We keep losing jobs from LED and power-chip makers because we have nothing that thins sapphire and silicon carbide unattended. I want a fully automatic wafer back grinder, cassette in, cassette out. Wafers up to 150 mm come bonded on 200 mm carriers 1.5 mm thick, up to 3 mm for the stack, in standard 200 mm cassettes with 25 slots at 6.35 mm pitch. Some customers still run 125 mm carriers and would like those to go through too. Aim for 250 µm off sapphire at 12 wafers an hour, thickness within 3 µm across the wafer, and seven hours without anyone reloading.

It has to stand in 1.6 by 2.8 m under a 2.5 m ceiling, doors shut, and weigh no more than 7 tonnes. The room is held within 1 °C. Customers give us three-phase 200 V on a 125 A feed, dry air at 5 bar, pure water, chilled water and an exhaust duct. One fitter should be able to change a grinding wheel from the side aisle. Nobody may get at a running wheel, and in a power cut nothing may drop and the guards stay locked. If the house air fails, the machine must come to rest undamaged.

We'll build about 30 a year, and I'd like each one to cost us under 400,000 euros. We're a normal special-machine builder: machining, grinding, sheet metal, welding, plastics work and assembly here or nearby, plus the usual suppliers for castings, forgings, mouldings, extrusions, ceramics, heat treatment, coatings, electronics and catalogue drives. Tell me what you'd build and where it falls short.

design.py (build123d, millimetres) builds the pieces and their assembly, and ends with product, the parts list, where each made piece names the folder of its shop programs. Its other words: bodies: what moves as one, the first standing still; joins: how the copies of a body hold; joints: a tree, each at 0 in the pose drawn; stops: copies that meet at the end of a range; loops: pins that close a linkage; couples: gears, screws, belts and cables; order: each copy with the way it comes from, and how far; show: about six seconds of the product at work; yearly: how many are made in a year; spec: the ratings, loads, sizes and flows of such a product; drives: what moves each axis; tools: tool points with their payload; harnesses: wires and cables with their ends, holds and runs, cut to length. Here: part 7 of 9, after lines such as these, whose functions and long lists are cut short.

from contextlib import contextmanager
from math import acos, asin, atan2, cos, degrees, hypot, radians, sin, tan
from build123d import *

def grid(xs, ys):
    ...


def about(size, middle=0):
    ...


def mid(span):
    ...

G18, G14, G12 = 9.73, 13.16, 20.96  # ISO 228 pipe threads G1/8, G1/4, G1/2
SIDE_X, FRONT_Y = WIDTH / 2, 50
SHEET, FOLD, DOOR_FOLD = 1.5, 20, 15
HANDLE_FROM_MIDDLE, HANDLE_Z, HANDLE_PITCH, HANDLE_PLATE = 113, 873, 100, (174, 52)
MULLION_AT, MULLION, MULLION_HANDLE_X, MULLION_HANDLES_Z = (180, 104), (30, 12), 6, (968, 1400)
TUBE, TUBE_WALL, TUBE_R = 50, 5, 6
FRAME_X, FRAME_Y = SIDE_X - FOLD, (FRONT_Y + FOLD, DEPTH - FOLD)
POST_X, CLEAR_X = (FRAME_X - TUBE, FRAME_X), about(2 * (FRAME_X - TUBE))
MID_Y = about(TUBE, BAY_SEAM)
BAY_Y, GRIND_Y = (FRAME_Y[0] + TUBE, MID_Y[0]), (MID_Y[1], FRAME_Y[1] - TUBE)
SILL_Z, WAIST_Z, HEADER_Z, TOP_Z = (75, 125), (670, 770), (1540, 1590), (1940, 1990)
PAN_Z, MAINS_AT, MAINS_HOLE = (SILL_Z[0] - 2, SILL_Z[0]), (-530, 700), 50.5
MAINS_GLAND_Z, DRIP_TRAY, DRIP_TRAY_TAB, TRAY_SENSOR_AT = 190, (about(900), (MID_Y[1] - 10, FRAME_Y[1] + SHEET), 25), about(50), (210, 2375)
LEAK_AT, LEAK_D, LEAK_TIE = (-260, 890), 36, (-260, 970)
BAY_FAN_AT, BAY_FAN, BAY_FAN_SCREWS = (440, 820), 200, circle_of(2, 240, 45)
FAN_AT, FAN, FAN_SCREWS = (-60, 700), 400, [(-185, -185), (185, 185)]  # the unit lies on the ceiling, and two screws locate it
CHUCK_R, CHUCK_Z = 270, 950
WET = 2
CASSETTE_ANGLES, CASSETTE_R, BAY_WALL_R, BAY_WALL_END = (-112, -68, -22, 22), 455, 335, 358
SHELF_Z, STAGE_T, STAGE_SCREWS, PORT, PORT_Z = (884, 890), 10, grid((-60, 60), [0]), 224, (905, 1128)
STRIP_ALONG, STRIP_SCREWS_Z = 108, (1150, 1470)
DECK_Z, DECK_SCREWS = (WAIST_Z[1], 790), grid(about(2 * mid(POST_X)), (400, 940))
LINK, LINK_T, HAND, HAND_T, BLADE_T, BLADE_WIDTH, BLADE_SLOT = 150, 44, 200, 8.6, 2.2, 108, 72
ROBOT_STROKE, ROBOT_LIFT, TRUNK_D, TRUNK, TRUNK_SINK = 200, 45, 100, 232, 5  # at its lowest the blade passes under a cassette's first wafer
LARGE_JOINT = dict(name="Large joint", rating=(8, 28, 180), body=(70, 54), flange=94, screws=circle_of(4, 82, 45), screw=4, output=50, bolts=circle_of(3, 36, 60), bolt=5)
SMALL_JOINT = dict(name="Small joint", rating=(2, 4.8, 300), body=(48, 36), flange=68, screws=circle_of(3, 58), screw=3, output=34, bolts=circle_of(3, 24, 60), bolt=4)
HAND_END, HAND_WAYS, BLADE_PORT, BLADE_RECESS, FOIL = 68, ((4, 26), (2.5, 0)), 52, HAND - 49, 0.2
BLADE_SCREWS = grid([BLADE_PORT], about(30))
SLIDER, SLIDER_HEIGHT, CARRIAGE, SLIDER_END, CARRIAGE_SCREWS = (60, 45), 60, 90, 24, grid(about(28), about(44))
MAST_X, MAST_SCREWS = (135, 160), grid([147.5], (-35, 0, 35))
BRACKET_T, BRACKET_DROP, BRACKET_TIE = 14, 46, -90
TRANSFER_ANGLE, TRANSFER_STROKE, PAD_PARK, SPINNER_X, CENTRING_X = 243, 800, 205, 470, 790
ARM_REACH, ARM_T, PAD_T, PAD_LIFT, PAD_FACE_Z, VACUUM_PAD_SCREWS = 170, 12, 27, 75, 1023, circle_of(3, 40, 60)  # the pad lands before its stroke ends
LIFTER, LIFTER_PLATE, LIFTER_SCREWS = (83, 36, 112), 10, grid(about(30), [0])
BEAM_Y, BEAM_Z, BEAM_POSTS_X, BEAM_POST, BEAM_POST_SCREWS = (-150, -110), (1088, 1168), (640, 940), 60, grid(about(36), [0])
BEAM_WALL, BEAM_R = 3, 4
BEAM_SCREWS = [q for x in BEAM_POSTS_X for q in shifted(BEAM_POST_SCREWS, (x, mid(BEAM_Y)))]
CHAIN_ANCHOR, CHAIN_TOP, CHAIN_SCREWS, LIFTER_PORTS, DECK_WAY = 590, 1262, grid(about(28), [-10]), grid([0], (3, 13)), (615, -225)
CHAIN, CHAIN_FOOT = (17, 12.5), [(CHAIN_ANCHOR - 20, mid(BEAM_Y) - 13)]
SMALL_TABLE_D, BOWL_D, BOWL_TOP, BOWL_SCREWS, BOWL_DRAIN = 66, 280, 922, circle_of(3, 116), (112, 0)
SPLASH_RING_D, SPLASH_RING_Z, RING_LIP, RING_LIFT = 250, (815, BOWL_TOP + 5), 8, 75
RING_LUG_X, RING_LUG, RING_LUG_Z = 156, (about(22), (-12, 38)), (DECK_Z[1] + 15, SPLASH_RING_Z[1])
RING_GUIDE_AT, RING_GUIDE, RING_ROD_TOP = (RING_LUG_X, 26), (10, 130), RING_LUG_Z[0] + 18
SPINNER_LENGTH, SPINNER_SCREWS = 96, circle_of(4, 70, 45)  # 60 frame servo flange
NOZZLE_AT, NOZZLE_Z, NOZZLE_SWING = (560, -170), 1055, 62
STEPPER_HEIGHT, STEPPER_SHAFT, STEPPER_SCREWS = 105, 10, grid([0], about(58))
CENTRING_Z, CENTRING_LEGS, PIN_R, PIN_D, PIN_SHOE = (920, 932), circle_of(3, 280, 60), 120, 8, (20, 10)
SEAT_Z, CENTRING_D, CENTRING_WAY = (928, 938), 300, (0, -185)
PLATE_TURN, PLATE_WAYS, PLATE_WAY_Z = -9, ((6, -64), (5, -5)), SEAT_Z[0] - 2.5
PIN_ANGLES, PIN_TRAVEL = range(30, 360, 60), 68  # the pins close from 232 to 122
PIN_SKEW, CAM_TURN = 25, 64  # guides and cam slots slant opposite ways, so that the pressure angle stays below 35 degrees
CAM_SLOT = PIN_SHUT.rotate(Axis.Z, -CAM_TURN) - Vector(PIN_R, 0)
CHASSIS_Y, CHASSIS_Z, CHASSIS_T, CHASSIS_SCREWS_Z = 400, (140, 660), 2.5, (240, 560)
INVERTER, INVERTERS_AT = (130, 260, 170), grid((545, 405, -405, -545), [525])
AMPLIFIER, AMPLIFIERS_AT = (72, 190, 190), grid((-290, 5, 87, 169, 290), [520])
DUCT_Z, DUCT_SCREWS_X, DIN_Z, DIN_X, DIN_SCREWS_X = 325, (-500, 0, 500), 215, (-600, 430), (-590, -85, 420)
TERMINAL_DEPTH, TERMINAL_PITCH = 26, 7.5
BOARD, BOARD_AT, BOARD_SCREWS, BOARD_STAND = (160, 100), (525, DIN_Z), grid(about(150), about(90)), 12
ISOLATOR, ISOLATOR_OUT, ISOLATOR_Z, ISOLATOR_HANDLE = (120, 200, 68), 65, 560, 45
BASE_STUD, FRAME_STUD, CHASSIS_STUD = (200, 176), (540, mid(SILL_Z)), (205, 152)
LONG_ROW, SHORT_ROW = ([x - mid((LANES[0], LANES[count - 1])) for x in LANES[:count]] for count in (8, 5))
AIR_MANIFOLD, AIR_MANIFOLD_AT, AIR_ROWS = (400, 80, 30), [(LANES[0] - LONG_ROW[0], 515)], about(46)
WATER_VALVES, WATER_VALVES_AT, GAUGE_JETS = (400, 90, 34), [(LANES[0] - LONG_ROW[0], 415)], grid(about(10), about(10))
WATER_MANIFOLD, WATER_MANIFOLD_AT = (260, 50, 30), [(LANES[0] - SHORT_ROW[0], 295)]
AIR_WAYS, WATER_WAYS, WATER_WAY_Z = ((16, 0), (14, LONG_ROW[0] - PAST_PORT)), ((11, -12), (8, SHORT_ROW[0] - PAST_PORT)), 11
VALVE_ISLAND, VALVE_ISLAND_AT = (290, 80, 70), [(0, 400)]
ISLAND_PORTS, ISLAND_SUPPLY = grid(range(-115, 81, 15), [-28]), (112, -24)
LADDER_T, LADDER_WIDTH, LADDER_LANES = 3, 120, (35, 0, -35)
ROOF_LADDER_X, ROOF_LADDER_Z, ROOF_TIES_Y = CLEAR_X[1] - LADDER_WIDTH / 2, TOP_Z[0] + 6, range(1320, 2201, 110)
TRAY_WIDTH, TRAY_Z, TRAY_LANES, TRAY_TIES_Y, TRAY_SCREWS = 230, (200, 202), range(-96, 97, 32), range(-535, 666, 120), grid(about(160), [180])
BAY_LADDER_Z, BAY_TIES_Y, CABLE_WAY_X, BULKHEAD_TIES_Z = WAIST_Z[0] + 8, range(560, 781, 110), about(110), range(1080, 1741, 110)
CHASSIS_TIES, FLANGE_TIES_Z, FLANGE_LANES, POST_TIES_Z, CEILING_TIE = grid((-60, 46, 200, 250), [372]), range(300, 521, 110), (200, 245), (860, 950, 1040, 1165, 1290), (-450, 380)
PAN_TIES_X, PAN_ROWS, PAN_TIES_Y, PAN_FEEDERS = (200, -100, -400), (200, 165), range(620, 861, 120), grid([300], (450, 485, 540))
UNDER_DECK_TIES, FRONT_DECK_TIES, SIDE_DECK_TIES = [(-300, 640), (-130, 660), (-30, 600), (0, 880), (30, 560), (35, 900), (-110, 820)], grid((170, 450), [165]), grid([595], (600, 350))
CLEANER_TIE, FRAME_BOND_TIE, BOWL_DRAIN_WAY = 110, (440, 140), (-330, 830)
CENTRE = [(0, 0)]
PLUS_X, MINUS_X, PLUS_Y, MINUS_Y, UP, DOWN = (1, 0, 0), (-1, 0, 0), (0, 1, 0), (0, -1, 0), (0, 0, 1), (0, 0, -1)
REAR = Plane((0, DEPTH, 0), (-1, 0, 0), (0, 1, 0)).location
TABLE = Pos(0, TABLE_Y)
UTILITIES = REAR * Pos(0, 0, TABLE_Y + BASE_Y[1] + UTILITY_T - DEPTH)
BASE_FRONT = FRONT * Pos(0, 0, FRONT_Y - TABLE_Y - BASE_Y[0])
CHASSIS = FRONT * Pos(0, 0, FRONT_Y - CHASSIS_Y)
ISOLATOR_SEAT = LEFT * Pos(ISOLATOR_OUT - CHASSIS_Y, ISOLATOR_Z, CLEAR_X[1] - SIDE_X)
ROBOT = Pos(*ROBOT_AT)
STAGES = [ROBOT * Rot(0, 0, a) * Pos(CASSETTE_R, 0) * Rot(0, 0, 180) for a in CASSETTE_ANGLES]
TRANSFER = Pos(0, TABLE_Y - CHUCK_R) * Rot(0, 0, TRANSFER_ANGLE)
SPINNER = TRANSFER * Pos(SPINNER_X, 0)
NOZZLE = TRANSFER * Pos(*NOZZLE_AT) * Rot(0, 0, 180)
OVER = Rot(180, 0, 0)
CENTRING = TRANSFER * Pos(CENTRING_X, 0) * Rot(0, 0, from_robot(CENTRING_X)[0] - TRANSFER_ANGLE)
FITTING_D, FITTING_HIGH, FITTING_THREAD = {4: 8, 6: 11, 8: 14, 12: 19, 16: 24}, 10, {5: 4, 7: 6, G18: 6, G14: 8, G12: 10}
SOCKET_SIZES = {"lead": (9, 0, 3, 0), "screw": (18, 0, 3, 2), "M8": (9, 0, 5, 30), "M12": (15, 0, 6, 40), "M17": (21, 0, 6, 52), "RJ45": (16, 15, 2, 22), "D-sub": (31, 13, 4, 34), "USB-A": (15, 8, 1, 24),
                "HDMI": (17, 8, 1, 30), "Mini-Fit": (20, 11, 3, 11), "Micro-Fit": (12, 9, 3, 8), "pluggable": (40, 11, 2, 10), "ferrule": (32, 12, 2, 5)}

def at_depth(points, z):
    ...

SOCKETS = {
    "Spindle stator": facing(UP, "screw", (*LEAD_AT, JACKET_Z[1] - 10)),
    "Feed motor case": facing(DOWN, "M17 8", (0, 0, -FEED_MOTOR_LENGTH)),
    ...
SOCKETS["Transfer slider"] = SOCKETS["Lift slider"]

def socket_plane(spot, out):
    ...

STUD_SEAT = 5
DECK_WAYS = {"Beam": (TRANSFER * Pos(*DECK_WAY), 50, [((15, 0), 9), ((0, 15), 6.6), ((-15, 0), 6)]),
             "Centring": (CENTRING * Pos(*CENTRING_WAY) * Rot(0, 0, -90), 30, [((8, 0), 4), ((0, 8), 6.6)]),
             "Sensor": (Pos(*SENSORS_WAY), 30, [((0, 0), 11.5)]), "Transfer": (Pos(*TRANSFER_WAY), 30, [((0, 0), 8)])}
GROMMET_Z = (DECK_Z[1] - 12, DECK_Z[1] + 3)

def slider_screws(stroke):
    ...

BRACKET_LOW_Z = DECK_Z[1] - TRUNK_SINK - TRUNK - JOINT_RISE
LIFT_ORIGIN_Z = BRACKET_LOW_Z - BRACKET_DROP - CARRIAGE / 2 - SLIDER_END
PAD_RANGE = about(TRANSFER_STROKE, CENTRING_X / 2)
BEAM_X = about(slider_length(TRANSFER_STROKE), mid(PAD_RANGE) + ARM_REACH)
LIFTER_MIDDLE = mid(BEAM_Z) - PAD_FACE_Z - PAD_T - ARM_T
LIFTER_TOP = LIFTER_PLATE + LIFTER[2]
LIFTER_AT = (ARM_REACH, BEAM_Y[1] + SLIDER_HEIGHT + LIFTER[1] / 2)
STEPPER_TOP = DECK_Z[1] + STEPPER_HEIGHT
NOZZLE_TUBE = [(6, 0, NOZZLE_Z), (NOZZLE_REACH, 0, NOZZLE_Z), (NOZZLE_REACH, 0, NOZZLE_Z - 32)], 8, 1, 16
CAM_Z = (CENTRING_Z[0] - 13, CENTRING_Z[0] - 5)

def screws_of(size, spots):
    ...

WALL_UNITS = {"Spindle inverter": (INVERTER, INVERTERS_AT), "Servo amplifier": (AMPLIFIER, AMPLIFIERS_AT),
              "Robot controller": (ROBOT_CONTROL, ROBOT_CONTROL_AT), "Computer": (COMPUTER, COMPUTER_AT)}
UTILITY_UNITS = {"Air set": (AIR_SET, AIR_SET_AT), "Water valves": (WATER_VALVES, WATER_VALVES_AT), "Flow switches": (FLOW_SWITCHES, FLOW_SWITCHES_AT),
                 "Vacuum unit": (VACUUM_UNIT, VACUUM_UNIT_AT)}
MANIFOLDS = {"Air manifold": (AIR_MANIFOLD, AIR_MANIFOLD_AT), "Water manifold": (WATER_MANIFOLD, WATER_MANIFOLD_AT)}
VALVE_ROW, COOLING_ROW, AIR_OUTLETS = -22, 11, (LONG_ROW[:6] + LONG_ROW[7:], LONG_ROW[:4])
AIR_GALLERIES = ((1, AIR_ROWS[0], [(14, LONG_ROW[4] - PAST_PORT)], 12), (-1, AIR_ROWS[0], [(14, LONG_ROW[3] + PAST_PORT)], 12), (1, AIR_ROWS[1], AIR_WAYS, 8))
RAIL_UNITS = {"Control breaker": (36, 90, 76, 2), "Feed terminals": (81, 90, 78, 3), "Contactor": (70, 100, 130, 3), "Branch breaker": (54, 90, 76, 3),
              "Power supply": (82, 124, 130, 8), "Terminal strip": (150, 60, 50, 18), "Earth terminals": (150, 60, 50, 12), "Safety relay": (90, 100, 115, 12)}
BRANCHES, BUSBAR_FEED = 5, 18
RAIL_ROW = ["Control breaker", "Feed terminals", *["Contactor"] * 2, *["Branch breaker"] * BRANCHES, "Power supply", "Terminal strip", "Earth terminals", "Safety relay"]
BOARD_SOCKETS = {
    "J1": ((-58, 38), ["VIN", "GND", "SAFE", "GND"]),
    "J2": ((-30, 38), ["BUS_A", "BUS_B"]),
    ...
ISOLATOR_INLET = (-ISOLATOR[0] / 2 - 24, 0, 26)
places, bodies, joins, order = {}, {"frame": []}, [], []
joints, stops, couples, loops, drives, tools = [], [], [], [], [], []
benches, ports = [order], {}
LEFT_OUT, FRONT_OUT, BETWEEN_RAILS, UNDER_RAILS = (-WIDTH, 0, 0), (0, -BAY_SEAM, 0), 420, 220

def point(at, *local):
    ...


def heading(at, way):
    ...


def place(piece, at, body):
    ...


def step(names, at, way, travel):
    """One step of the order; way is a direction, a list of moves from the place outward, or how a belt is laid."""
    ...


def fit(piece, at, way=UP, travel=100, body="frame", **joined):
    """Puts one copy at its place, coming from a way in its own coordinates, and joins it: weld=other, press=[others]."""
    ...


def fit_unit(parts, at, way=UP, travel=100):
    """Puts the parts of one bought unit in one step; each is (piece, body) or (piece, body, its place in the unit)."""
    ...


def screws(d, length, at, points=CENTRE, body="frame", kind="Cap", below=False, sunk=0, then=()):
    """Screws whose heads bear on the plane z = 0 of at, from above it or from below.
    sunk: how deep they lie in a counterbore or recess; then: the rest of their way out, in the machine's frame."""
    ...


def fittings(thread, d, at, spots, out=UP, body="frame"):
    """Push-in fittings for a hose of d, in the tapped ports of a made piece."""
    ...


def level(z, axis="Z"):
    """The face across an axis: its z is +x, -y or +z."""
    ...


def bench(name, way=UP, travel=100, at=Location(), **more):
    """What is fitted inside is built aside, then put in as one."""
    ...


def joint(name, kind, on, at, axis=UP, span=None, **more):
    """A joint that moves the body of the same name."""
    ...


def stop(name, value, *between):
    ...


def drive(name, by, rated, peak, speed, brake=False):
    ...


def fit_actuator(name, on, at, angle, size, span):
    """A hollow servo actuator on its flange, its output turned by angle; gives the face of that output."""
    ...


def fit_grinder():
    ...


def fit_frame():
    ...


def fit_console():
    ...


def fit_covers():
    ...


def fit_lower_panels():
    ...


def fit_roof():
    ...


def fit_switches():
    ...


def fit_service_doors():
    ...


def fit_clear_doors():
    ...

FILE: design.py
def fit_robot():
    slider = ROBOT * Plane((MAST_X[0], 0, LIFT_ORIGIN_Z), UP, (-1, 0, 0)).location
    carriage = Pos(SLIDER_END + CARRIAGE / 2 + ROBOT_LIFT, 0)
    bracket = ROBOT * level(BRACKET_LOW_Z + ROBOT_LIFT)
    with bench("robot lift", [(0, 0, -110), (700, 0, 0)]):
        fit("Robot mast", ROBOT)
        unit = fit_unit([("Lift slider", "frame"), ("Lift carriage", "robot lift", carriage)], slider)
        screws(6, 35, slider * level(MAST_X[0] - MAST_X[1]), slider_screws(ROBOT_STROKE), below=True)
        fit("Robot bracket", bracket, (-1, 0, 0), body="robot lift")
        screws(5, 25, slider * carriage * level(SLIDER_HEIGHT + BRACKET_T), CARRIAGE_SCREWS, "robot lift")
        at = fit_actuator("robot turn", "robot lift", bracket, CASSETTE_ANGLES[0], LARGE_JOINT, (-20, 310))
    screws(8, 30, ROBOT * level(DECK_Z[1] - 9), MAST_SCREWS, sunk=9)
    span = (-ROBOT_LIFT, ROBOT_STROKE - ROBOT_LIFT)
    joint("robot lift", "slide", "frame", slider * carriage * level(SLIDER[1]), (1, 0, 0), span)
    for end in span:
        stop("robot lift", end, *unit)
    drive("robot lift", unit, 360, 1000, 250, True)
    fit("Robot trunk", at, travel=260, body="robot turn")
    screws(5, 20, at * level(10), LARGE_JOINT["bolts"], "robot turn", sunk=TRUNK)
    at = fit_actuator("shoulder", "robot turn", at * level(TRUNK), 90, LARGE_JOINT, (-75, 15))
    for piece, body, root, tip, angle, swing in (("Upper arm", "shoulder", LARGE_JOINT, "elbow", 180, (-30, 150)), ("Forearm", "elbow", SMALL_JOINT, "wrist", 90, (-75, 15))):
        with bench(piece.lower()):
            fit(piece, at, body=body)
            face = fit_actuator(tip, body, at * Pos(LINK, 0, LINK_T), angle, SMALL_JOINT, swing)
        screws(root["bolt"], 20, at * level(10), root["bolts"], body, sunk=LINK_T)
        at = face
    with bench("robot hand"):
        fit("Robot hand", at, body="wrist")
        fittings(5, 4, at, [(0, 0, 0)], DOWN, "wrist")
    screws(4, 16, at * level(HAND_T), SMALL_JOINT["bolts"], "wrist")
    screws(5, 6, at * level(HAND_END, "X"), [(0, HAND_T / 2)], "wrist", "Set")  # plugs the vacuum drilling, with sealant
    at *= level(HAND_T + FOIL)
    with bench("blade"):
        blade = fit("Robot blade", at, body="wrist")
        fit("Blade foil", at, DOWN, body="wrist", glue=blade)
    screws(3, 8, at * level(BLADE_T), BLADE_SCREWS, "wrist", "Button")
    fit("Wafer", at * Pos(HAND, 0, BLADE_T), body="wrist", rests=blade)  # held by vacuum
    tools.append({"on": blade, "at": point(at, HAND, 0, BLADE_T), "payload_kg": 0.45})


def fit_stepper(name, at, span):
    unit = fit_unit([("Stepper case", "frame"), ("Stepper shaft", name, level(STEPPER_HEIGHT))], at * level(DECK_Z[1]))
    screws(5, 16, at * level(DECK_Z[1] + 6), STEPPER_SCREWS, sunk=STEPPER_HEIGHT + 20)
    joint(name, "hinge", "frame", at * level(STEPPER_TOP), span=span)
    drive(name, unit, 2, 3, 120)


def fit_spinner():
    under, over_shaft = SPINNER * level(DECK_Z[0]), [(0, 0, 190), (0, -120, 0), LEFT_OUT]
    motor = fit_unit([("Spinner motor case", "frame"), ("Spinner motor shaft", "spinner")], under, DOWN, UNDER_RAILS)
    screws(5, 16, under * level(-8), SPINNER_SCREWS, below=True, sunk=UNDER_RAILS)
    fit("Spinner shaft", SPINNER, body="spinner")
    screws(5, 6, SPINNER * level(13, "X"), [(0, DECK_Z[1] + 12)], "spinner", "Set", sunk=20)
    with bench("spinner bowl", over_shaft):  # hot-gas welded
        floor = fit("Bowl floor", SPINNER)
        for piece in ("Bowl sleeve", "Bowl wall"):
            fit(piece, SPINNER, weld=floor)
        fittings(G12, 16, SPINNER, [(*BOWL_DRAIN, DECK_Z[1])], DOWN)
    screws(5, 30, under, BOWL_SCREWS, below=True, sunk=UNDER_RAILS)
    table = fit("Suction table", SPINNER, body="spinner")
    joint("spinner", "hinge", "frame", under)
    drive("spinner", motor, 0.64, 1.9, 18000)
    tools.append({"on": table, "at": point(SPINNER, 0, 0, CHUCK_Z), "payload_kg": 0.45})
    cylinder = fit_unit([("Ring cylinder", "frame"), ("Ring cylinder rod", "splash ring")], under * Pos(RING_LUG_X, 0), DOWN, UNDER_RAILS)
    fit("Ring guide", SPINNER * Pos(*RING_GUIDE_AT, DECK_Z[1]), travel=160)
    with bench("splash ring", over_shaft):  # hot-gas welded
        guard = fit("Splash ring", SPINNER, body="splash ring")
        lip = fit("Ring lip", SPINNER, body="splash ring", weld=guard)
        fit("Ring lug", SPINNER, PLUS_X, body="splash ring", weld=lip)
    joint("splash ring", "slide", "frame", under * Pos(RING_LUG_X, 0), span=(0, RING_LIFT))
    for end in (0, RING_LIFT):
        stop("splash ring", end, *cylinder)
    drive("splash ring", cylinder, 150, 150, 150)
    fit_stepper("nozzle", NOZZLE, (-NOZZLE_SWING, 0))
    with bench("nozzle arm", [(0, 0, 25), heading(TRANSFER, (150, 0, 0)), LEFT_OUT]):
        upright = fit("Nozzle post", NOZZLE, body="nozzle")
        tube = fit("Nozzle tube", NOZZLE, (1, 0, 0), body="nozzle", weld=upright)  # TIG welded
        fit("Nozzle tip", NOZZLE * Pos(*NOZZLE_TUBE[0][-1]), DOWN, 20, "nozzle", glue=tube)
        fittings(G18, 6, NOZZLE, [(0, 0, NOZZLE_Z + 18)], body="nozzle")
    screws(5, 6, NOZZLE * level(11, "X"), [(0, STEPPER_TOP + 7)], "nozzle", "Set", sunk=20)


def fit_centring():
    fit_stepper("centring", CENTRING, (0, CAM_TURN))
    fit("Centring cam", CENTRING, body="centring")
    screws(5, 6, CENTRING * level(11, "X"), [(0, STEPPER_TOP + 7)], "centring", "Set", sunk=140)
    for at in CENTRING_LEGS:
        fit("Centring leg", CENTRING * Pos(*at, DECK_Z[1]), travel=150)
    for k, angle in enumerate(PIN_ANGLES):
        name, at = f"centring pin {k + 1}", CENTRING * Rot(0, 0, angle) * Pos(PIN_R, 0)
        guide = at * Rot(0, 0, -PIN_SKEW)
        pin = fit("Centring pin", guide, body=name)
        joint(name, "slide", "frame", guide * level(mid(CENTRING_Z)), MINUS_X, (0, PIN_TRAVEL))
        for end in (0, PIN_TRAVEL):
            stop(name, end, pin, "Centring plate-1")
        loops.append({"between": ["centring", name], "type": "slot", "at": point(at, 0, 0, mid(CAM_Z)), "axis": list(UP), "along": heading(at, CAM_SLOT.normalized())})
    plate = CENTRING * Rot(0, 0, PLATE_TURN)
    fit("Centring plate", plate)
    screws(6, 16, CENTRING * level(CENTRING_Z[1] - 7), CENTRING_LEGS, sunk=40)
    fittings(7, 4, plate, [(0, -CENTRING_D / 2, PLATE_WAY_Z)], MINUS_Y)
    fit("Suction table", CENTRING)


def fit_transfer():
    slider = TRANSFER * Plane((BEAM_X[1], BEAM_Y[1], mid(BEAM_Z)), (-1, 0, 0), (0, 1, 0)).location
    carriage = Pos(BEAM_X[1] - ARM_REACH - PAD_PARK, 0)
    pad = TRANSFER * Pos(PAD_PARK, 0, PAD_FACE_Z)
    lifter = pad * Pos(*LIFTER_AT, PAD_T + ARM_T)
    for x in BEAM_POSTS_X:
        fit("Beam post", TRANSFER * Pos(x, mid(BEAM_Y)), travel=300)
    screws(8, 35, TRANSFER * level(DECK_Z[0]), BEAM_SCREWS, below=True, then=[(60, 0, 0), (0, 0, -UNDER_RAILS), LEFT_OUT])
    with bench("transfer beam", [(0, 0, 5), heading(TRANSFER, (450, 0, 0)), (0, 0, 70), LEFT_OUT]):
        fit("Transfer beam", TRANSFER)
        unit = fit_unit([("Transfer slider", "frame"), ("Transfer carriage", "transfer", carriage)], slider)
        screws(6, 16, slider * level(-BEAM_WALL), slider_screws(TRANSFER_STROKE), below=True, sunk=BEAM_Y[1] - BEAM_Y[0])
        cylinder = fit_unit([("Pad cylinder", "transfer"), ("Pad cylinder rods", "pad lift")], lifter, (0, 1, 0))
        screws(5, 40, slider * carriage * level(SLIDER_HEIGHT + LIFTER[1] - 6), CARRIAGE_SCREWS, "transfer")
        fit("Transfer arm", pad * level(PAD_T), DOWN, body="pad lift")
        screws(5, 20, lifter * level(-ARM_T), LIFTER_SCREWS, "pad lift", below=True)
        sucker = fit("Transfer pad", pad, DOWN, body="pad lift")
        screws(5, 25, pad * level(PAD_T + ARM_T), VACUUM_PAD_SCREWS, "pad lift")
        fittings(G18, 4, pad * level(PAD_T), [(0, 0, ARM_T)], body="pad lift")
    screws(8, 20, TRANSFER * level(BEAM_Z[0] + BEAM_WALL), BEAM_SCREWS, sunk=BEAM_Z[1] - BEAM_Z[0])
    fit("Energy chain", TRANSFER, [(0, 0, 5), (0, -40, 0), (500, 0, 0)])
    screws(4, 8, TRANSFER * level(BEAM_Z[1] + 2), CHAIN_FOOT, kind="Button")
    fit("Chain bracket", lifter * level(LIFTER_TOP), [(0, 0, 5), (200, 0, 0)], body="transfer")
    screws(5, 8, lifter * level(LIFTER_TOP + WET), CHAIN_SCREWS, "transfer", "Button", then=[heading(TRANSFER, (450, 0, 0)), LEFT_OUT])
    span = [x - PAD_PARK for x in PAD_RANGE]
    joint("transfer", "slide", "frame", slider * carriage * level(SLIDER[1]), (-1, 0, 0), span)
    joint("pad lift", "slide", "transfer", lifter * level(LIFTER_MIDDLE), span=(-PAD_LIFT, 0))
    for along, down in zip(span, (-PAD_LIFT, 0)):
        stop("transfer", along, *unit)
        stop("pad lift", down, *cylinder)
    drive("transfer", unit, 170, 510, 500)
    drive("pad lift", cylinder, 115, 115, 150, True)  # lowered at 1 bar; the brake is an end lock that holds at the top only
    tools.append({"on": sucker, "at": point(pad, 0, 0, 0), "payload_kg": 0.45})


def fit_handling():
    deck = fit("Deck", Location(), (-1, 0, 0), 1400)
    for way, (at, _, _) in DECK_WAYS.items():
        fit(f"{way} grommet", at, [(0, 0, 70), (-250, 0, 0), (0, -200, 0)] if way == "Sensor" else UP, press=deck)
    screws(6, 20, level(DECK_Z[1] - 7), DECK_SCREWS, sunk=40)
    fit_robot()
    fit_spinner()
    fit_centring()
    fit_transfer()
    fan = Pos(*FAN_AT, HEADER_Z[0])
    fit("Filter fan", fan, travel=500)
    screws(5, 12, fan * level(-2), FAN_SCREWS, below=True)
    strip = ROBOT * Rot(0, 0, CASSETTE_ANGLES[1]) * level(BAY_WALL_R + 1, "X")
    fit("Cable strip", strip, [(0, 0, 20), (0, -100, 0), (0, 0, 150)])
    screws(4, 16, strip * level(10), grid([STRIP_ALONG], STRIP_SCREWS_Z), kind="Button")
    for z in MULLION_HANDLES_Z:
        handle = Pos(*MULLION_AT) * level(-MULLION[1] / 2, "Y") * Pos(MULLION_HANDLE_X, z) * Rot(0, 0, 90)
        fit("Bow handle", handle)
        screws(4, 20, handle * level(-MULLION[1]), grid(about(HANDLE_PITCH), [0]), below=True, then=[(40, 0, 0), (0, -200, 0)])


def through_window(angle):
    """The way out from a cassette's place; at the front it passes the mullion."""
    return [(0, 0, 150), (55, -20, 0), (0, -400, 0)] if angle < -45 else [(0, 0, 150), (400, 0, 0)]


def fit_cassettes():
    for at, angle in zip(STAGES, CASSETTE_ANGLES):
        stage, cassette = place("Cassette stage", at, "frame"), place("Cassette", at * level(SHELF_Z[1] + STAGE_T), "frame")
        step([stage], Location(), through_window(angle), 0)
        screws(5, 10, at * level(SHELF_Z[1] + 4), STAGE_SCREWS, sunk=220)
        step([cassette], Location(), through_window(angle), 0)
        joins.append([cassette, stage, "rests"])


def fit_units(at, units):
    for piece, (size, spots) in units.items():
        for spot in spots:
            fit(piece, at * Pos(*spot), travel=350)
        screws(5, 8, at * level(3), screws_of(size, spots), kind="Button")


def fit_electrics():
    at = CHASSIS
    with bench("drive chassis", travel=420, at=at):
        fit("Drive chassis", at)
        fit_units(at, WALL_UNITS)
        fit("Wiring duct", at * Pos(0, DUCT_Z), travel=350)
        screws(5, 8, at * level(2), grid(DUCT_SCREWS_X, [DUCT_Z]), kind="Button")
        rail = fit("Din rail", at * Pos(0, DIN_Z), travel=350)
        screws(5, 8, at * level(1), grid(DIN_SCREWS_X, [DIN_Z]), kind="Button")
        x = DIN_X[0] + 17
        for piece in RAIL_ROW:
            wide = RAIL_UNITS[piece][0]
            fit(piece, at * Pos(x + wide / 2, DIN_Z), travel=350, snap=rail)
            x += wide + 1
        fit("Comb busbar", places["Branch breaker"][0], MINUS_Y, 20, clamp=[f"Branch breaker-{k + 1}" for k in range(BRANCHES)])  # by the terminals' screws
        board = at * Pos(*BOARD_AT)
        for spot in BOARD_SCREWS:
            fit("Board spacer", board * Pos(*spot), travel=350)
        fit("Interface board", board * level(BOARD_STAND), travel=350)
        screws(3, 8, board * level(BOARD_STAND + 1.6), BOARD_SCREWS, kind="Button")
        fit("Earth stud", at * Pos(*CHASSIS_STUD))
    for side in (-1, 1):
        screws(6, 10, level(side * (CLEAR_X[1] - CHASSIS_T), "X"), grid([FRAME_Y[0] + TUBE / 2], CHASSIS_SCREWS_Z), kind="Button", below=side > 0)
    fit_units(ISOLATOR_SEAT, {"Main isolator": (ISOLATOR, CENTRE)})
    fit("Mains gland", Pos(*MAINS_AT, MAINS_GLAND_Z), snap="Mains bracket-1")
    fit("Leak sensor", Pos(*LEAK_AT, PAN_Z[1]), glue="Floor pan-1")
    fan = Pos(*BAY_FAN_AT, PAN_Z[1])
    fit("Bay fan", fan)
    screws(3, 8, fan * level(5), BAY_FAN_SCREWS, kind="Button", sunk=70)
    fit("Earth stud", level(BAY_Y[0], "Y") * Pos(*FRAME_STUD) * OVER, [(0, 0, 15), (0, -100, 0)])
    fit("Earth stud", BASE_FRONT * Pos(*BASE_STUD))


def fit_utilities():
    with bench("drip tray", PLUS_Y, 1500):
        pan = fit("Drip tray", Location())
        fit("Leak sensor", Pos(*TRAY_SENSOR_AT, SHEET) * Rot(0, 0, 90), glue=pan)
    screws(5, 8, REAR * level(SHEET - FOLD), [(0, mid(SILL_Z))], kind="Button")
    fit("Hose tray", TABLE, (0, -1, 0), 2400)
    screws(5, 10, BASE_FRONT * level(WET), TRAY_SCREWS, kind="Button")
    fit_units(UTILITIES, UTILITY_UNITS)
    fit_units(BASE_FRONT, {"Valve island": (VALVE_ISLAND, VALVE_ISLAND_AT)})
    for piece, (size, spots) in MANIFOLDS.items():
        fit(piece, UTILITIES * Pos(*spots[0]))
        screws(5, 35, UTILITIES * level(size[2]), screws_of(size, spots))
    air, water = places["Air manifold"][0], places["Water manifold"][0]
    for side, y, _, d in AIR_GALLERIES:
        fittings(G12, d, air, [(side * AIR_MANIFOLD[0] / 2, y, AIR_MANIFOLD[2] / 2)], (side, 0, 0))
    for y, d, outlets in zip(AIR_ROWS, (8, 6), AIR_OUTLETS):
        fittings(G14, d, air, at_depth(grid(outlets, [y]), AIR_MANIFOLD[2]))
    fittings(G14, 8, water, at_depth(grid(SHORT_ROW[:4], [COOLING_ROW]), WATER_MANIFOLD[2]))
    fit("Manifold plug", water * level(WATER_MANIFOLD[0] / 2, "X") * Pos(COOLING_ROW, WATER_WAY_Z), travel=15)


fit_grinder()
fit_frame()
fit_utilities()
fit_handling()
fit_electrics()
fit_switches()
fit_console()
fit_covers()
fit_cassettes()
fit_lower_panels()
fit_service_doors()
fit_clear_doors()
fit_roof()


# ---------------------------------------------------------------- wires, cables and hoses

# Mains, three-phase 200 V, 111 A: isolator (125 A, earth leakage), feed terminals, two contactors in series, busbar, five 32 A breakers.
#   Breakers 1 to 4: one inverter each, 21 A, and its spindle (Head cables). Breaker 5: the five amplifiers, 24 A.
#   Amplifier 1: feeds and scales 3 and 4, transfer. 2: chucks 1 to 3. 3: chucks 4 and 5, spinner. 4: index with its reader, robot lift. 5: feeds and scales 1 and 2.
#   A servo's one cable carries its power, earth, encoder and brake.
# 24 V, 20 A, from the 6 A breaker ahead of the contactors, by fused terminals: computer, screen, both fans, safety relay, interface board and, through the amplifiers, six brakes;
#   through the relay's safety contact the robot controller, which feeds four joints and the cleaner's swing by CAN, and two steppers.
# Board: J3 valve island, vacuum unit, water valves and flow switches, which read the cylinders' switches, leak sensors and air pressure; J4 gauges; J5 tower, buzzer, power switch; J6 cassette sensors.
# Safety relay: three stop buttons, two door bolts and two door catches in; contactor coils, the inverters' safe stop, the amplifiers' safe torque off and the bolts' solenoids out.
# Air, 5 bar: air set, manifold, counterbalances, ejector, valve island (pads, gauges, cylinders, small ejectors), and by the receiver the spindles' bushes.
# Vacuum, -80 kPa: vacuum unit to five chucks. Pure water, 3 bar: valves to spindles, gauges, pad rinse, nozzle and back-flush. Cooling water: manifold, jackets, flow switches.

harnesses, duct_ways, duct_runs = [], {-1: [], 1: []}, []
WIRE_D = {0.25: 1.3, 0.5: 1.8, 0.75: 2.1, 1.5: 2.7, 4: 4, 10: 5.9, 16: 7.3, 25: 8.8, 50: 11.6}
PHASES = ("L1", "brown"), ("L2", "black"), ("L3", "grey")
ROUND_PINS = {"brown": 1, "white": 2, "blue": 3, "black": 4}  # M8 and M12 plugs of four poles, IEC 60947-5-2: supply on 1, 0 V on 3
CORNER = 1.25  # diameters of wire that a rounded corner saves
DUCT_LANES = grid((10, 24, 38, 52), (DUCT_Z - 15, DUCT_Z, DUCT_Z + 15))


def place_of(copy):
    piece, _, number = copy.rpartition("-")
    return places[piece][int(number) - 1]


def end(copy, by, spot, out, reach=0, **more):
    """A line's end, in the coordinates of its copy; the free length starts reach further out."""
    at = place_of(copy)
    more = {word: heading(at, value) if word == "row" else value for word, value in more.items()}
    return {"name": copy.replace("-", " "), "end": {"on": copy, "by": by, "at": point(at, *spot), "out": heading(at, out), **more},
            "at": Vector(point(at, *(Vector(spot) + Vector(out) * reach))), "way": Vector(heading(at, out))}


def plug(copy, number=0, **words):
    kind, spot, out = SOCKETS[copy.rpartition("-")[0]][number]
    _, deep, high, reach = SOCKET_SIZES[kind.split()[0]]
    more = {"row": tuple(socket_plane(spot, out).x_dir)} if deep else {}
    if kind == "ferrule":
        more["pitch"] = TERMINAL_PITCH
    elif reach:
        more["keyed"] = "numbered sleeve"
    return end(copy, kind, tuple(Vector(spot) + Vector(out) * high), out, reach, **more, **words)


def port(copy, spot, out=UP, **words):
    return end(copy, "fitting", tuple(Vector(spot) + Vector(out) * FITTING_HIGH), out, **words)


def fitting(copy, spot, **words):
    """The fitting that is screwed into this port of a made piece."""
    return port(ports[tuple(point(place_of(copy), *spot))], (0, 0, 0), **words)


def board_plug(ref):
    spot = (*BOARD_SOCKETS[ref][0], 19.5)
    return {**end("Interface board-1", "", spot, UP), "name": ref, "end": {"board": "Interface board-1", "ref": ref, "keyed": "numbered sleeve"}}


def to_works(spot, out):
    return {"name": "works", "end": {"by": "open", "at": list(spot), "out": list(out)}, "at": Vector(spot), "way": Vector(out)}

def hold(words, at, spot, along, face=(0, 0, 0)):
    """A hold that lines pass in the direction along; the bundle lies on the face whose normal is given."""
    return {"hold": words, "at": Vector(point(at, *spot)), "way": Vector(heading(at, along)).normalized(), "face": Vector(heading(at, face))}


def ties(copy, spots, along, face, at=Location(), **words):
    return [hold({"tie": copy, **words}, at, spot, along, face) for spot in spots]


def fork(spot, along, at=Location()):
    return hold({}, at, spot, along)


def grommet(way, number=0):
    at, _, passages = DECK_WAYS[way]
    return hold({"by": f"{way} grommet-1"}, at, (*passages[number][0], mid(GROMMET_Z)), UP)


def via(at, *spots):
    return [point(at, *spot) for spot in spots]


def hose(d, *way):
    return {"cable": {"kind": f"PU hose {d}x{ {4: 2.5, 6: 4, 8: 5, 12: 8, 16: 11}[d]}", "d": d}, "sizes": [d], "way": way}


def cable(sort, *way, pins=None, nets=None):
    """sort: kind, diameter, and cores as (net, colour, amps); pins: the cores' pins at the first end."""
    def pin(node, k, colour):
        return ROUND_PINS[colour] if node["end"].get("by") in ("M8 4", "M12 4") else k + 1

    kind, d, cores = sort
    listed_cores = [[nets[k] if nets else net, str(pins[k] if pins else pin(way[0], k, colour)), str(pin(way[-1], k, colour)), colour, amps] for k, (net, colour, amps) in enumerate(cores)]
    return {"cable": {"kind": kind, "d": d, **({"cores": listed_cores} if cores else {})}, "sizes": [d], "way": way}


def wires(mm2, cores, amps, *way, pins=None):
    """Single wires, as (net, colour); pins: theirs at both ends."""
    pins = pins or [(k + 1, k + 1) for k in range(len(cores))]
    return {"wires": [(net, a, b, f"{mm2} mm2 {colour} flex", 0 if net == "PE" else amps) for (net, colour), (a, b) in zip(cores, pins)], "sizes": [WIRE_D[mm2]] * len(cores), "way": way}


def bow(spots, first, last):
    """Points on the smooth curve through spots that starts and ends in these directions."""
    chords = [b - a for a, b in zip(spots, spots[1:])]
    ways = [first, *((u / u.length ** 2 + v / v.length ** 2).normalized() for u, v in zip(chords, chords[1:])), last]
    curve = [spots[0]]
    for a, chord, u, v in zip(spots, chords, ways, ways[1:]):
        start, finish = (way * chord.length / (1.5 + 1.5 * max(way.dot(chord.normalized()), -0.3)) for way in (u, v))
        curve += [a + start * 3 * t * (1 - t) ** 2 + (chord - finish) * 3 * t * t * (1 - t) + chord * t ** 3 for t in (k / 12 for k in range(1, 13))]
    return curve


def lay(name, *lines, after=None):
    """One harness. A line's way lists its end, holds and other end; between them stand points, a free length where it isn't that of the smooth curve, and a run's words."""
    def key(node):
        return tuple(round(v, 2) for v in node["at"])

    def is_node(item):
        return isinstance(item, dict) and "way" in item

    nodes, sizes, names, runs = {}, {}, {}, {}
    for line in lines:
        for node in filter(is_node, line["way"]):
            nodes[key(node)] = node
            sizes.setdefault(key(node), []).extend(line["sizes"])
    harness, middles = {"name": name, **({"after": after} if after else {}), "ends": {}, "holds": {}, "runs": [], "wires": [], "cables": []}, {}
    for spot, node in nodes.items():
        bundle = hypot(*sizes[spot]) * (1.2 if len(sizes[spot]) > 1 else 1)
        middles[spot] = node["at"] + node.get("face", Vector()) * (bundle / 2 + 0.3)
        if "end" in node:
            names[spot] = f"{node['name']} {chr(ord('a') + sum(n[:-2] == node['name'] for n in harness['ends']))}"
            harness["ends"][names[spot]] = node["end"]
        else:
            names[spot] = f"{'tie' if node['hold'] else 'fork'} {len(harness['holds']) + 1}"
            harness["holds"][names[spot]] = {"at": [round(v, 2) for v in middles[spot]], "along": [round(v, 4) for v in node["way"]], **node["hold"]}
    for line in lines:
        (last, *rest), passed = line["way"], []
        for item in rest:
            if not is_node(item):
                passed.append(item)
                continue
            a, b = key(last), key(item)
            points, words = [[round(v, 1) for v in p] for p in passed if isinstance(p, (list, tuple))], next((p for p in passed if isinstance(p, dict)), {})
            curve = [middles[a], *map(Vector, points), middles[b]]
            spare = -CORNER * max(line["sizes"]) * len(points)
            if not words.get("dressed"):
                curve, spare = bow(curve, last["way"], -item["way"] if "end" in item else item["way"]), 0.5
            length = next((p for p in passed if isinstance(p, (int, float))), sum((q - p).length for p, q in zip(curve, curve[1:])) + spare)
            if len(line["sizes"]) > 1 and not words:
                words = {"cover": "sleeve"}
            elif min(len(sizes[a]), len(sizes[b])) > 1 and length > 150 and not words:
                words = {"cover": "ties"}
            runs.setdefault(frozenset((a, b)), {"via": [names[a], round(length, 1), *points, names[b]], **words})
            last, passed = item, []
        first, second = (names[key(line["way"][k])] for k in (0, -1))
        harness["wires"] += [[net, f"{first}.{a}", f"{second}.{b}", size, amps] for net, a, b, size, amps in line.get("wires", [])]
        harness["cables"] += [{**line["cable"], "from": first, "to": second}] if "cable" in line else []
    harnesses.append({**harness, "runs": list(runs.values())})


def motor_cores(amps):
    return [("U", "brown", amps), ("V", "black", amps), ("W", "grey", amps), ("PE", "green-yellow", 0)]


def signal_cores(*nets, amps=0.05):
    return [(net, colour, amps) for net, colour in zip(nets, ("brown", "blue", "black", "white", "grey", "pink", "violet", "orange"))]


def bus_cores(amps, supply="+24V_VALVES", pair=("BUS_A", "BUS_B")):
    return [(supply, "brown", amps), ("GND", "blue", amps), (pair[0], "black", 0.05), (pair[1], "white", 0.05)]


SPINDLE_CABLE = "4x6 screened robot cable", 13.9, motor_cores(23)
SERVO_CABLE = "8x0.25 screened robot cable", 8, [(net, f"{colour} 0.75 mm2", amps) for net, colour, amps in motor_cores(4.4)] + [("ENC_A", "white", 0.1), ("ENC_B", "blue", 0.1), ("BRAKE", "red", 0.4), ("BRAKE_0V", "violet", 0.4)]
SCALE_CABLE = "8x0.14 screened robot cable", 5, signal_cores("+5V", "0V", "A", "A_N", "B", "B_N", "Z", "Z_N")
STEPPER_CABLE = "8x0.25 screened cable", 6.6, signal_cores("A1", "A2", "B1", "B2", amps=1.2) + [("+5V", "red", 0.1), ("0V", "grey", 0.1), ("ENC_A", "pink", 0.05), ("ENC_B", "violet", 0.05)]
BUS_CABLE = "4x0.34 screened cable", 5.5, bus_cores(2.3)
GAUGE_CABLE = "4x0.14 screened cable", 4.4, bus_cores(0.05, "+24V_SENSORS")
CAN_CABLE = "4x0.34 screened cable", 5.5, bus_cores(0.5, "+24V_SAFE", ("CAN_H", "CAN_L"))
SWITCH_LEAD = "4x0.08 robot cable", 2.8, signal_cores("+24V", "GND", "OUT", "IN")
SENSOR_LEAD = "3x0.14 cable", 3.8, signal_cores("+24V", "GND", "SIGNAL")
STOP_CABLE = "4x0.25 cable", 4.1, [(net, colour, 0.05) for net, colour in zip(("TEST_1", "CHANNEL_1", "TEST_2", "CHANNEL_2"), ROUND_PINS)]
BOLT_CABLE = "6x0.25 cable", 5, signal_cores("DOOR_TEST_1", "DOOR_1", "DOOR_TEST_2", "DOOR_2", "UNLOCK", "GND", amps=0.3)
SUPPLY_CABLE = "2x0.5 cable", 4.8, signal_cores("+24V", "GND", amps=1.9)
JOINT_PLUG = "Micro-Fit 2x4"  # an actuator takes supply and CAN on pins 1 to 4, and passes them on from 5 to 8
EARTH, LOW_VOLTS, DRESSED = [("PE", "green-yellow")], [("+24V", "red"), ("GND", "blue")], {"dressed": True}
WIRED, PIPED, SWITCHED, BEFORE_GAUGES = "Earth stud-3", "Manifold plug-1", "Door catch-2", "Drip ring-1"  # the steps after which the harnesses are laid


def terminals(copy, side, x=0, pitch=TERMINAL_PITCH, depth=TERMINAL_DEPTH):
    """Terminals in the top (1) or bottom (-1) of a unit on the rail."""
    return end(copy, "ferrule", (x, side * RAIL_UNITS[copy.rpartition("-")[0]][1] / 2, depth), (0, side, 0), 5, row=PLUS_X, pitch=pitch)


def poles(copy, side):
    wide, _, _, count = RAIL_UNITS[copy.rpartition("-")[0]]
    return terminals(copy, side, pitch=wide / count)


def earth_screw(copy, size, x):
    return end(copy, "ferrule", (x, 15 - size[1] / 2, 10), MINUS_Y, 5, row=PLUS_X)


def ducted(first, second, lanes=DUCT_LANES):
    """The way between two terminals through the duct, in the first lane that is free."""
    spots = [tuple((CHASSIS.inverse() * Pos(node["at"])).position) for node in (first, second)]
    low, high = sorted(x for x, _, _ in spots)
    depth, z = lane = min(lanes, key=lambda lane: sum(lane == other and a < high and low < b for other, a, b in duct_runs))
    duct_runs.append((lane, low, high))
    for x, height, _ in spots:
        duct_ways[1 if height > DUCT_Z else -1].append(x)
    inside = high - low > sum(abs(height - z) for _, height, _ in spots)
    return first, {**DRESSED, **({"in": "Wiring duct-1"} if inside else {})}, *via(CHASSIS, *((x, z, depth) for x, _, _ in spots)), second


def looped(first, second, out, aside=(0, 0, 0)):
    """The way of a jumper between two terminals that face alike."""
    furthest = max(node["at"].dot(first["way"]) for node in (first, second)) + out
    return first, DRESSED, *(tuple(node["at"] + first["way"] * (furthest - node["at"].dot(first["way"])) + Vector(aside)) for node in (first, second)), second


def in_tray(lane, first, last):
    step_on = 1 if last >= first else -1
    return ties("Hose tray-1", [(TRAY_LANES[lane], TRAY_TIES_Y[k], TRAY_Z[1]) for k in range(first, last + step_on, step_on)], (0, step_on, 0), UP, TABLE)


def over_pan(x):
    return ties("Floor pan-1", at_depth(grid([x], PAN_TIES_Y), PAN_Z[1]), PLUS_Y, UP)


def feeder(number, along=MINUS_X):
    return ties("Floor pan-1", [(*PAN_FEEDERS[number], PAN_Z[1])], along, UP)[0]


def behind_chassis(number):
    return ties("Drive chassis-1", [(*CHASSIS_TIES[number], -CHASSIS_T)], MINUS_Y, DOWN, CHASSIS)[0]


def over_chassis(node, x=None, z=CHASSIS_Z[1] + 30):
    """From a plug on top of a drive, back over the chassis."""
    return node, (node["at"].X if x is None else x, CHASSIS_Y - 20, z)


def under_deck(number, along=PLUS_Y):
    return ties("Deck-1", [(*UNDER_DECK_TIES[number], DECK_Z[0])], along, DOWN)[0]


def up_flange(side, lane):
    return ties("Drive chassis-1", [(side * (CLEAR_X[1] - CHASSIS_T), z, FLANGE_LANES[lane]) for z in FLANGE_TIES_Z], PLUS_Y, (-side, 0, 0), CHASSIS)


def across_pan(row, first=0):
    return ties("Floor pan-1", at_depth(grid(PAN_TIES_X[first:], [PAN_ROWS[row]]), PAN_Z[1]), MINUS_X, UP)


def up_bulkhead(side, lane, count=len(BULKHEAD_TIES_Z)):
    """Along the ladder under the deck, through the deck's notch and the bulkhead's window, and up its back."""
    x = side * (ROOF_LADDER_X + LADDER_LANES[lane])
    return [*ties(f"Bay ladder-{(3 + side) // 2}", at_depth(grid([x], BAY_TIES_Y), BAY_LADDER_Z), PLUS_Y, UP), (x, 925, 735), (x, 1030, 835), (x, MID_Y[1], 940),
            *ties("Bulkhead-1", [(x, MID_Y[1] + 2, z) for z in BULKHEAD_TIES_Z[:count]], UP, PLUS_Y)]


def under_roof(side, lane, numbers, along=PLUS_Y):
    return ties(f"Roof ladder-{(3 + side) // 2}", [(side * (ROOF_LADDER_X + LADDER_LANES[lane]), ROOF_TIES_Y[k], ROOF_LADDER_Z) for k in numbers], along, DOWN)


def island(number):
    return port("Valve island-1", (*ISLAND_PORTS[number], VALVE_ISLAND[2] / 2))


def water_valve(lane, by=(0, 0)):
    return port("Water valves-1", (LONG_ROW[lane] + by[0], VALVE_ROW + by[1], WATER_VALVES[2]))


def air_outlet(lane, row=0):
    return fitting("Air manifold-1", (LONG_ROW[lane], AIR_ROWS[row], AIR_MANIFOLD[2]))


def lay_power():
    x, y = MAINS_AT
    mains = "4x50 cable", 31.4, [(net, colour, 112) for net, colour in PHASES] + [(*EARTH[0], 0)]
    lay("Mains", cable(mains, to_works((-SIDE_X + 5, y, 18), PLUS_X), hold({"by": "Mains gland-1"}, Location(), (x, y, MAINS_GLAND_Z + 12), UP),
                       end("Main isolator-1", "screw", ISOLATOR_INLET, MINUS_X, 2)), after=WIRED)
    outlet, earth = (end("Main isolator-1", "ferrule", (u, 15 - ISOLATOR[1] / 2, 34), MINUS_Y, 5, row=PLUS_X, pitch=14) for u in (-32, 5))
    busbar = end("Comb busbar-1", "ferrule", (RAIL_UNITS["Branch breaker"][0] + 1, -RAIL_UNITS["Branch breaker"][1] / 2 - BUSBAR_FEED, TERMINAL_DEPTH), MINUS_Y, 5, row=PLUS_X, pitch=18)
    earths = (terminals("Earth terminals-1", 1, u) for u in range(-66, 67, 12))
    lay("Main feed", wires(50, PHASES, 112, *ducted(outlet, poles("Feed terminals-1", 1), [(TERMINAL_DEPTH + 4, DUCT_Z - 5)])),
        wires(25, EARTH, 0, *ducted(earth, next(earths), [(TERMINAL_DEPTH + 8, DUCT_Z + 16)])),
        wires(50, PHASES, 109, *looped(poles("Feed terminals-1", -1), poles("Contactor-1", -1), 50)),
        wires(50, PHASES, 109, *ducted(poles("Contactor-1", 1), poles("Contactor-2", 1), [(TERMINAL_DEPTH, DUCT_Z - 10)])),
        wires(50, PHASES, 109, *looped(poles("Contactor-2", -1), busbar, 45)), after=WIRED)
    inverters, bars = [f"Spindle inverter-{k}" for k in (4, 3, 2, 1)], [next(earths) for _ in AMPLIFIERS_AT]
    lay("Inverter feeds", *(wires(10, PHASES, 21, *ducted(poles(f"Branch breaker-{k + 1}", 1), plug(unit))) for k, unit in enumerate(inverters)),
        *(wires(10, EARTH, 0, *ducted(next(earths), earth_screw(unit, INVERTER, -40))) for unit in inverters), after=WIRED)
    amplifiers = [f"Servo amplifier-{k + 1}" for k in range(len(AMPLIFIERS_AT))]
    lay("Amplifier feeds", wires(10, PHASES, 24, *ducted(poles(f"Branch breaker-{BRANCHES}", 1), plug(amplifiers[0]))),
        wires(10, PHASES, 19, *ducted(plug(amplifiers[0], 1), plug(amplifiers[1]))),
        *(wires(10, PHASES, 14, *looped(plug(a, 1), plug(b), 35)) for a, b in zip(amplifiers[1:], amplifiers[2:])),
        *(wires(10, EARTH, 0, *ducted(bar, earth_screw(unit, AMPLIFIER, 0))) for unit, bar in zip(amplifiers[::-1], bars)), after=WIRED)
    fused = (terminals("Terminal strip-1", 1, u) for u in range(-64, 65, 16))
    relay = (terminals("Safety relay-1", 1, u, 5, depth) for depth, u in grid((TERMINAL_DEPTH - 8, TERMINAL_DEPTH + 14), range(-36, 37, 18)))
    lay("Control supply", wires(1.5, PHASES[:2], 3, *looped(terminals("Feed terminals-1", -1, -13.5, 27, 46), poles("Control breaker-1", -1), 20)),
        wires(1.5, PHASES[:2], 3, *ducted(poles("Control breaker-1", 1), terminals("Power supply-1", 1, -28))),
        wires(1.5, EARTH, 0, *ducted(next(earths), terminals("Power supply-1", 1, -10))),
        wires(4, LOW_VOLTS, 20.4, *ducted(terminals("Power supply-1", 1, 22), next(fused))),
        wires(1.5, LOW_VOLTS, 2.5, *ducted(next(fused), plug("Computer-1"))),
        wires(1.5, LOW_VOLTS, 8, *ducted(next(fused), next(relay))),
        wires(1.5, [("+24V_SAFE", "orange"), LOW_VOLTS[1]], 6.7, *ducted(next(relay), plug("Robot controller-1"))), after=WIRED)
    lay("Safety outputs", *(wires(0.75, [(f"COIL_{k}", "orange"), LOW_VOLTS[1]], 0.3, *ducted(next(relay), terminals(f"Contactor-{k}", 1, depth=54))) for k in (1, 2)),
        *(wires(0.75, [("SAFE_STOP_1", "orange"), ("SAFE_STOP_2", "violet"), LOW_VOLTS[1]], 0.05, *ducted(next(relay), plug(unit, 1))) for unit in inverters), after=WIRED)
    beside_board = fork((BOARD_AT[0] - 110, DUCT_Z - 5, 52), PLUS_X, CHASSIS)
    to_board = [ducted(source, beside_board)[:3] + (beside_board, board_plug("J1")) for source in (next(fused), terminals("Safety relay-1", 1, -36, depth=54))]
    out_of_duct = ducted(plug("Computer-1", 1), board_plug("J2"))
    lay("Board supply", wires(0.75, [("VIN", "red"), LOW_VOLTS[1]], 3.5, *to_board[0]), wires(0.75, [("SAFE", "orange"), LOW_VOLTS[1]], 0.05, *to_board[1], pins=[(1, 3), (2, 4)]),
        cable(("2x0.25 screened cable", 4, signal_cores("BUS_A", "BUS_B")), *out_of_duct[:3], *via(CHASSIS, (430, DUCT_Z + 10, 52), (BOARD_AT[0] - 30, DUCT_Z, 85), (BOARD_AT[0] - 30, DIN_Z + 38, 85)), out_of_duct[-1]), after=WIRED)

    def along_amplifiers(cores, amps, source, outlet):
        """From the last amplifier to the first; each inlet is the socket after its outlet."""
        links = [(plug(b, outlet), plug(a, outlet + 1)) for a, b in zip(amplifiers, amplifiers[1:])]
        ways = ducted(source, plug(amplifiers[-1], outlet + 1)), *(looped(*link, 25) for link in links[1:]), ducted(*links[0])
        return [wires(0.75, cores, amps, *way) for way in ways]

    lay("Amplifier controls", *along_amplifiers(LOW_VOLTS, 2.4, next(fused), 9),
        *along_amplifiers([("TORQUE_OFF_1", "orange"), ("TORQUE_OFF_2", "violet"), LOW_VOLTS[1]], 0.15, next(relay), 11), after=WIRED)

    def stud(number, out):
        at = place_of(f"Earth stud-{number}")
        return end(f"Earth stud-{number}", "ring M6", (0, 0, STUD_SEAT), heading(at.inverse(), out), 11, row=UP)

    lay("Earth bonds", wires(16, EARTH, 0, terminals("Earth terminals-1", -1, 6), stud(1, PLUS_X)),
        wires(16, EARTH, 0, terminals("Earth terminals-1", -1, 54), (330, 300, 85), *ties("Floor pan-1", [(*FRAME_BOND_TIE, PAN_Z[1])], PLUS_X, UP), stud(2, MINUS_X)),
        wires(16, EARTH, 0, terminals("Earth terminals-1", -1, 30), (270, 440, 90), *over_pan(BASE_STUD[0]), (BASE_STUD[0] + 60, 1020, 165), stud(3, PLUS_X)), after=WIRED)
    lines = ["Computer-1", amplifiers[0], *inverters[1::-1]], ["Computer-1", "Robot controller-1", *amplifiers[1:], *inverters[2:]]
    lay("Field bus", *(cable(("Cat6", 5, []), plug(a, 2 + right), plug(b, 3 - right)) for right, row in enumerate(lines) for a, b in zip(row, row[1:])), after=WIRED)
    lay("Bay fan", cable(SUPPLY_CABLE, terminals("Terminal strip-1", -1, 64), feeder(0, PLUS_X), plug("Bay fan-1")), after=WIRED)
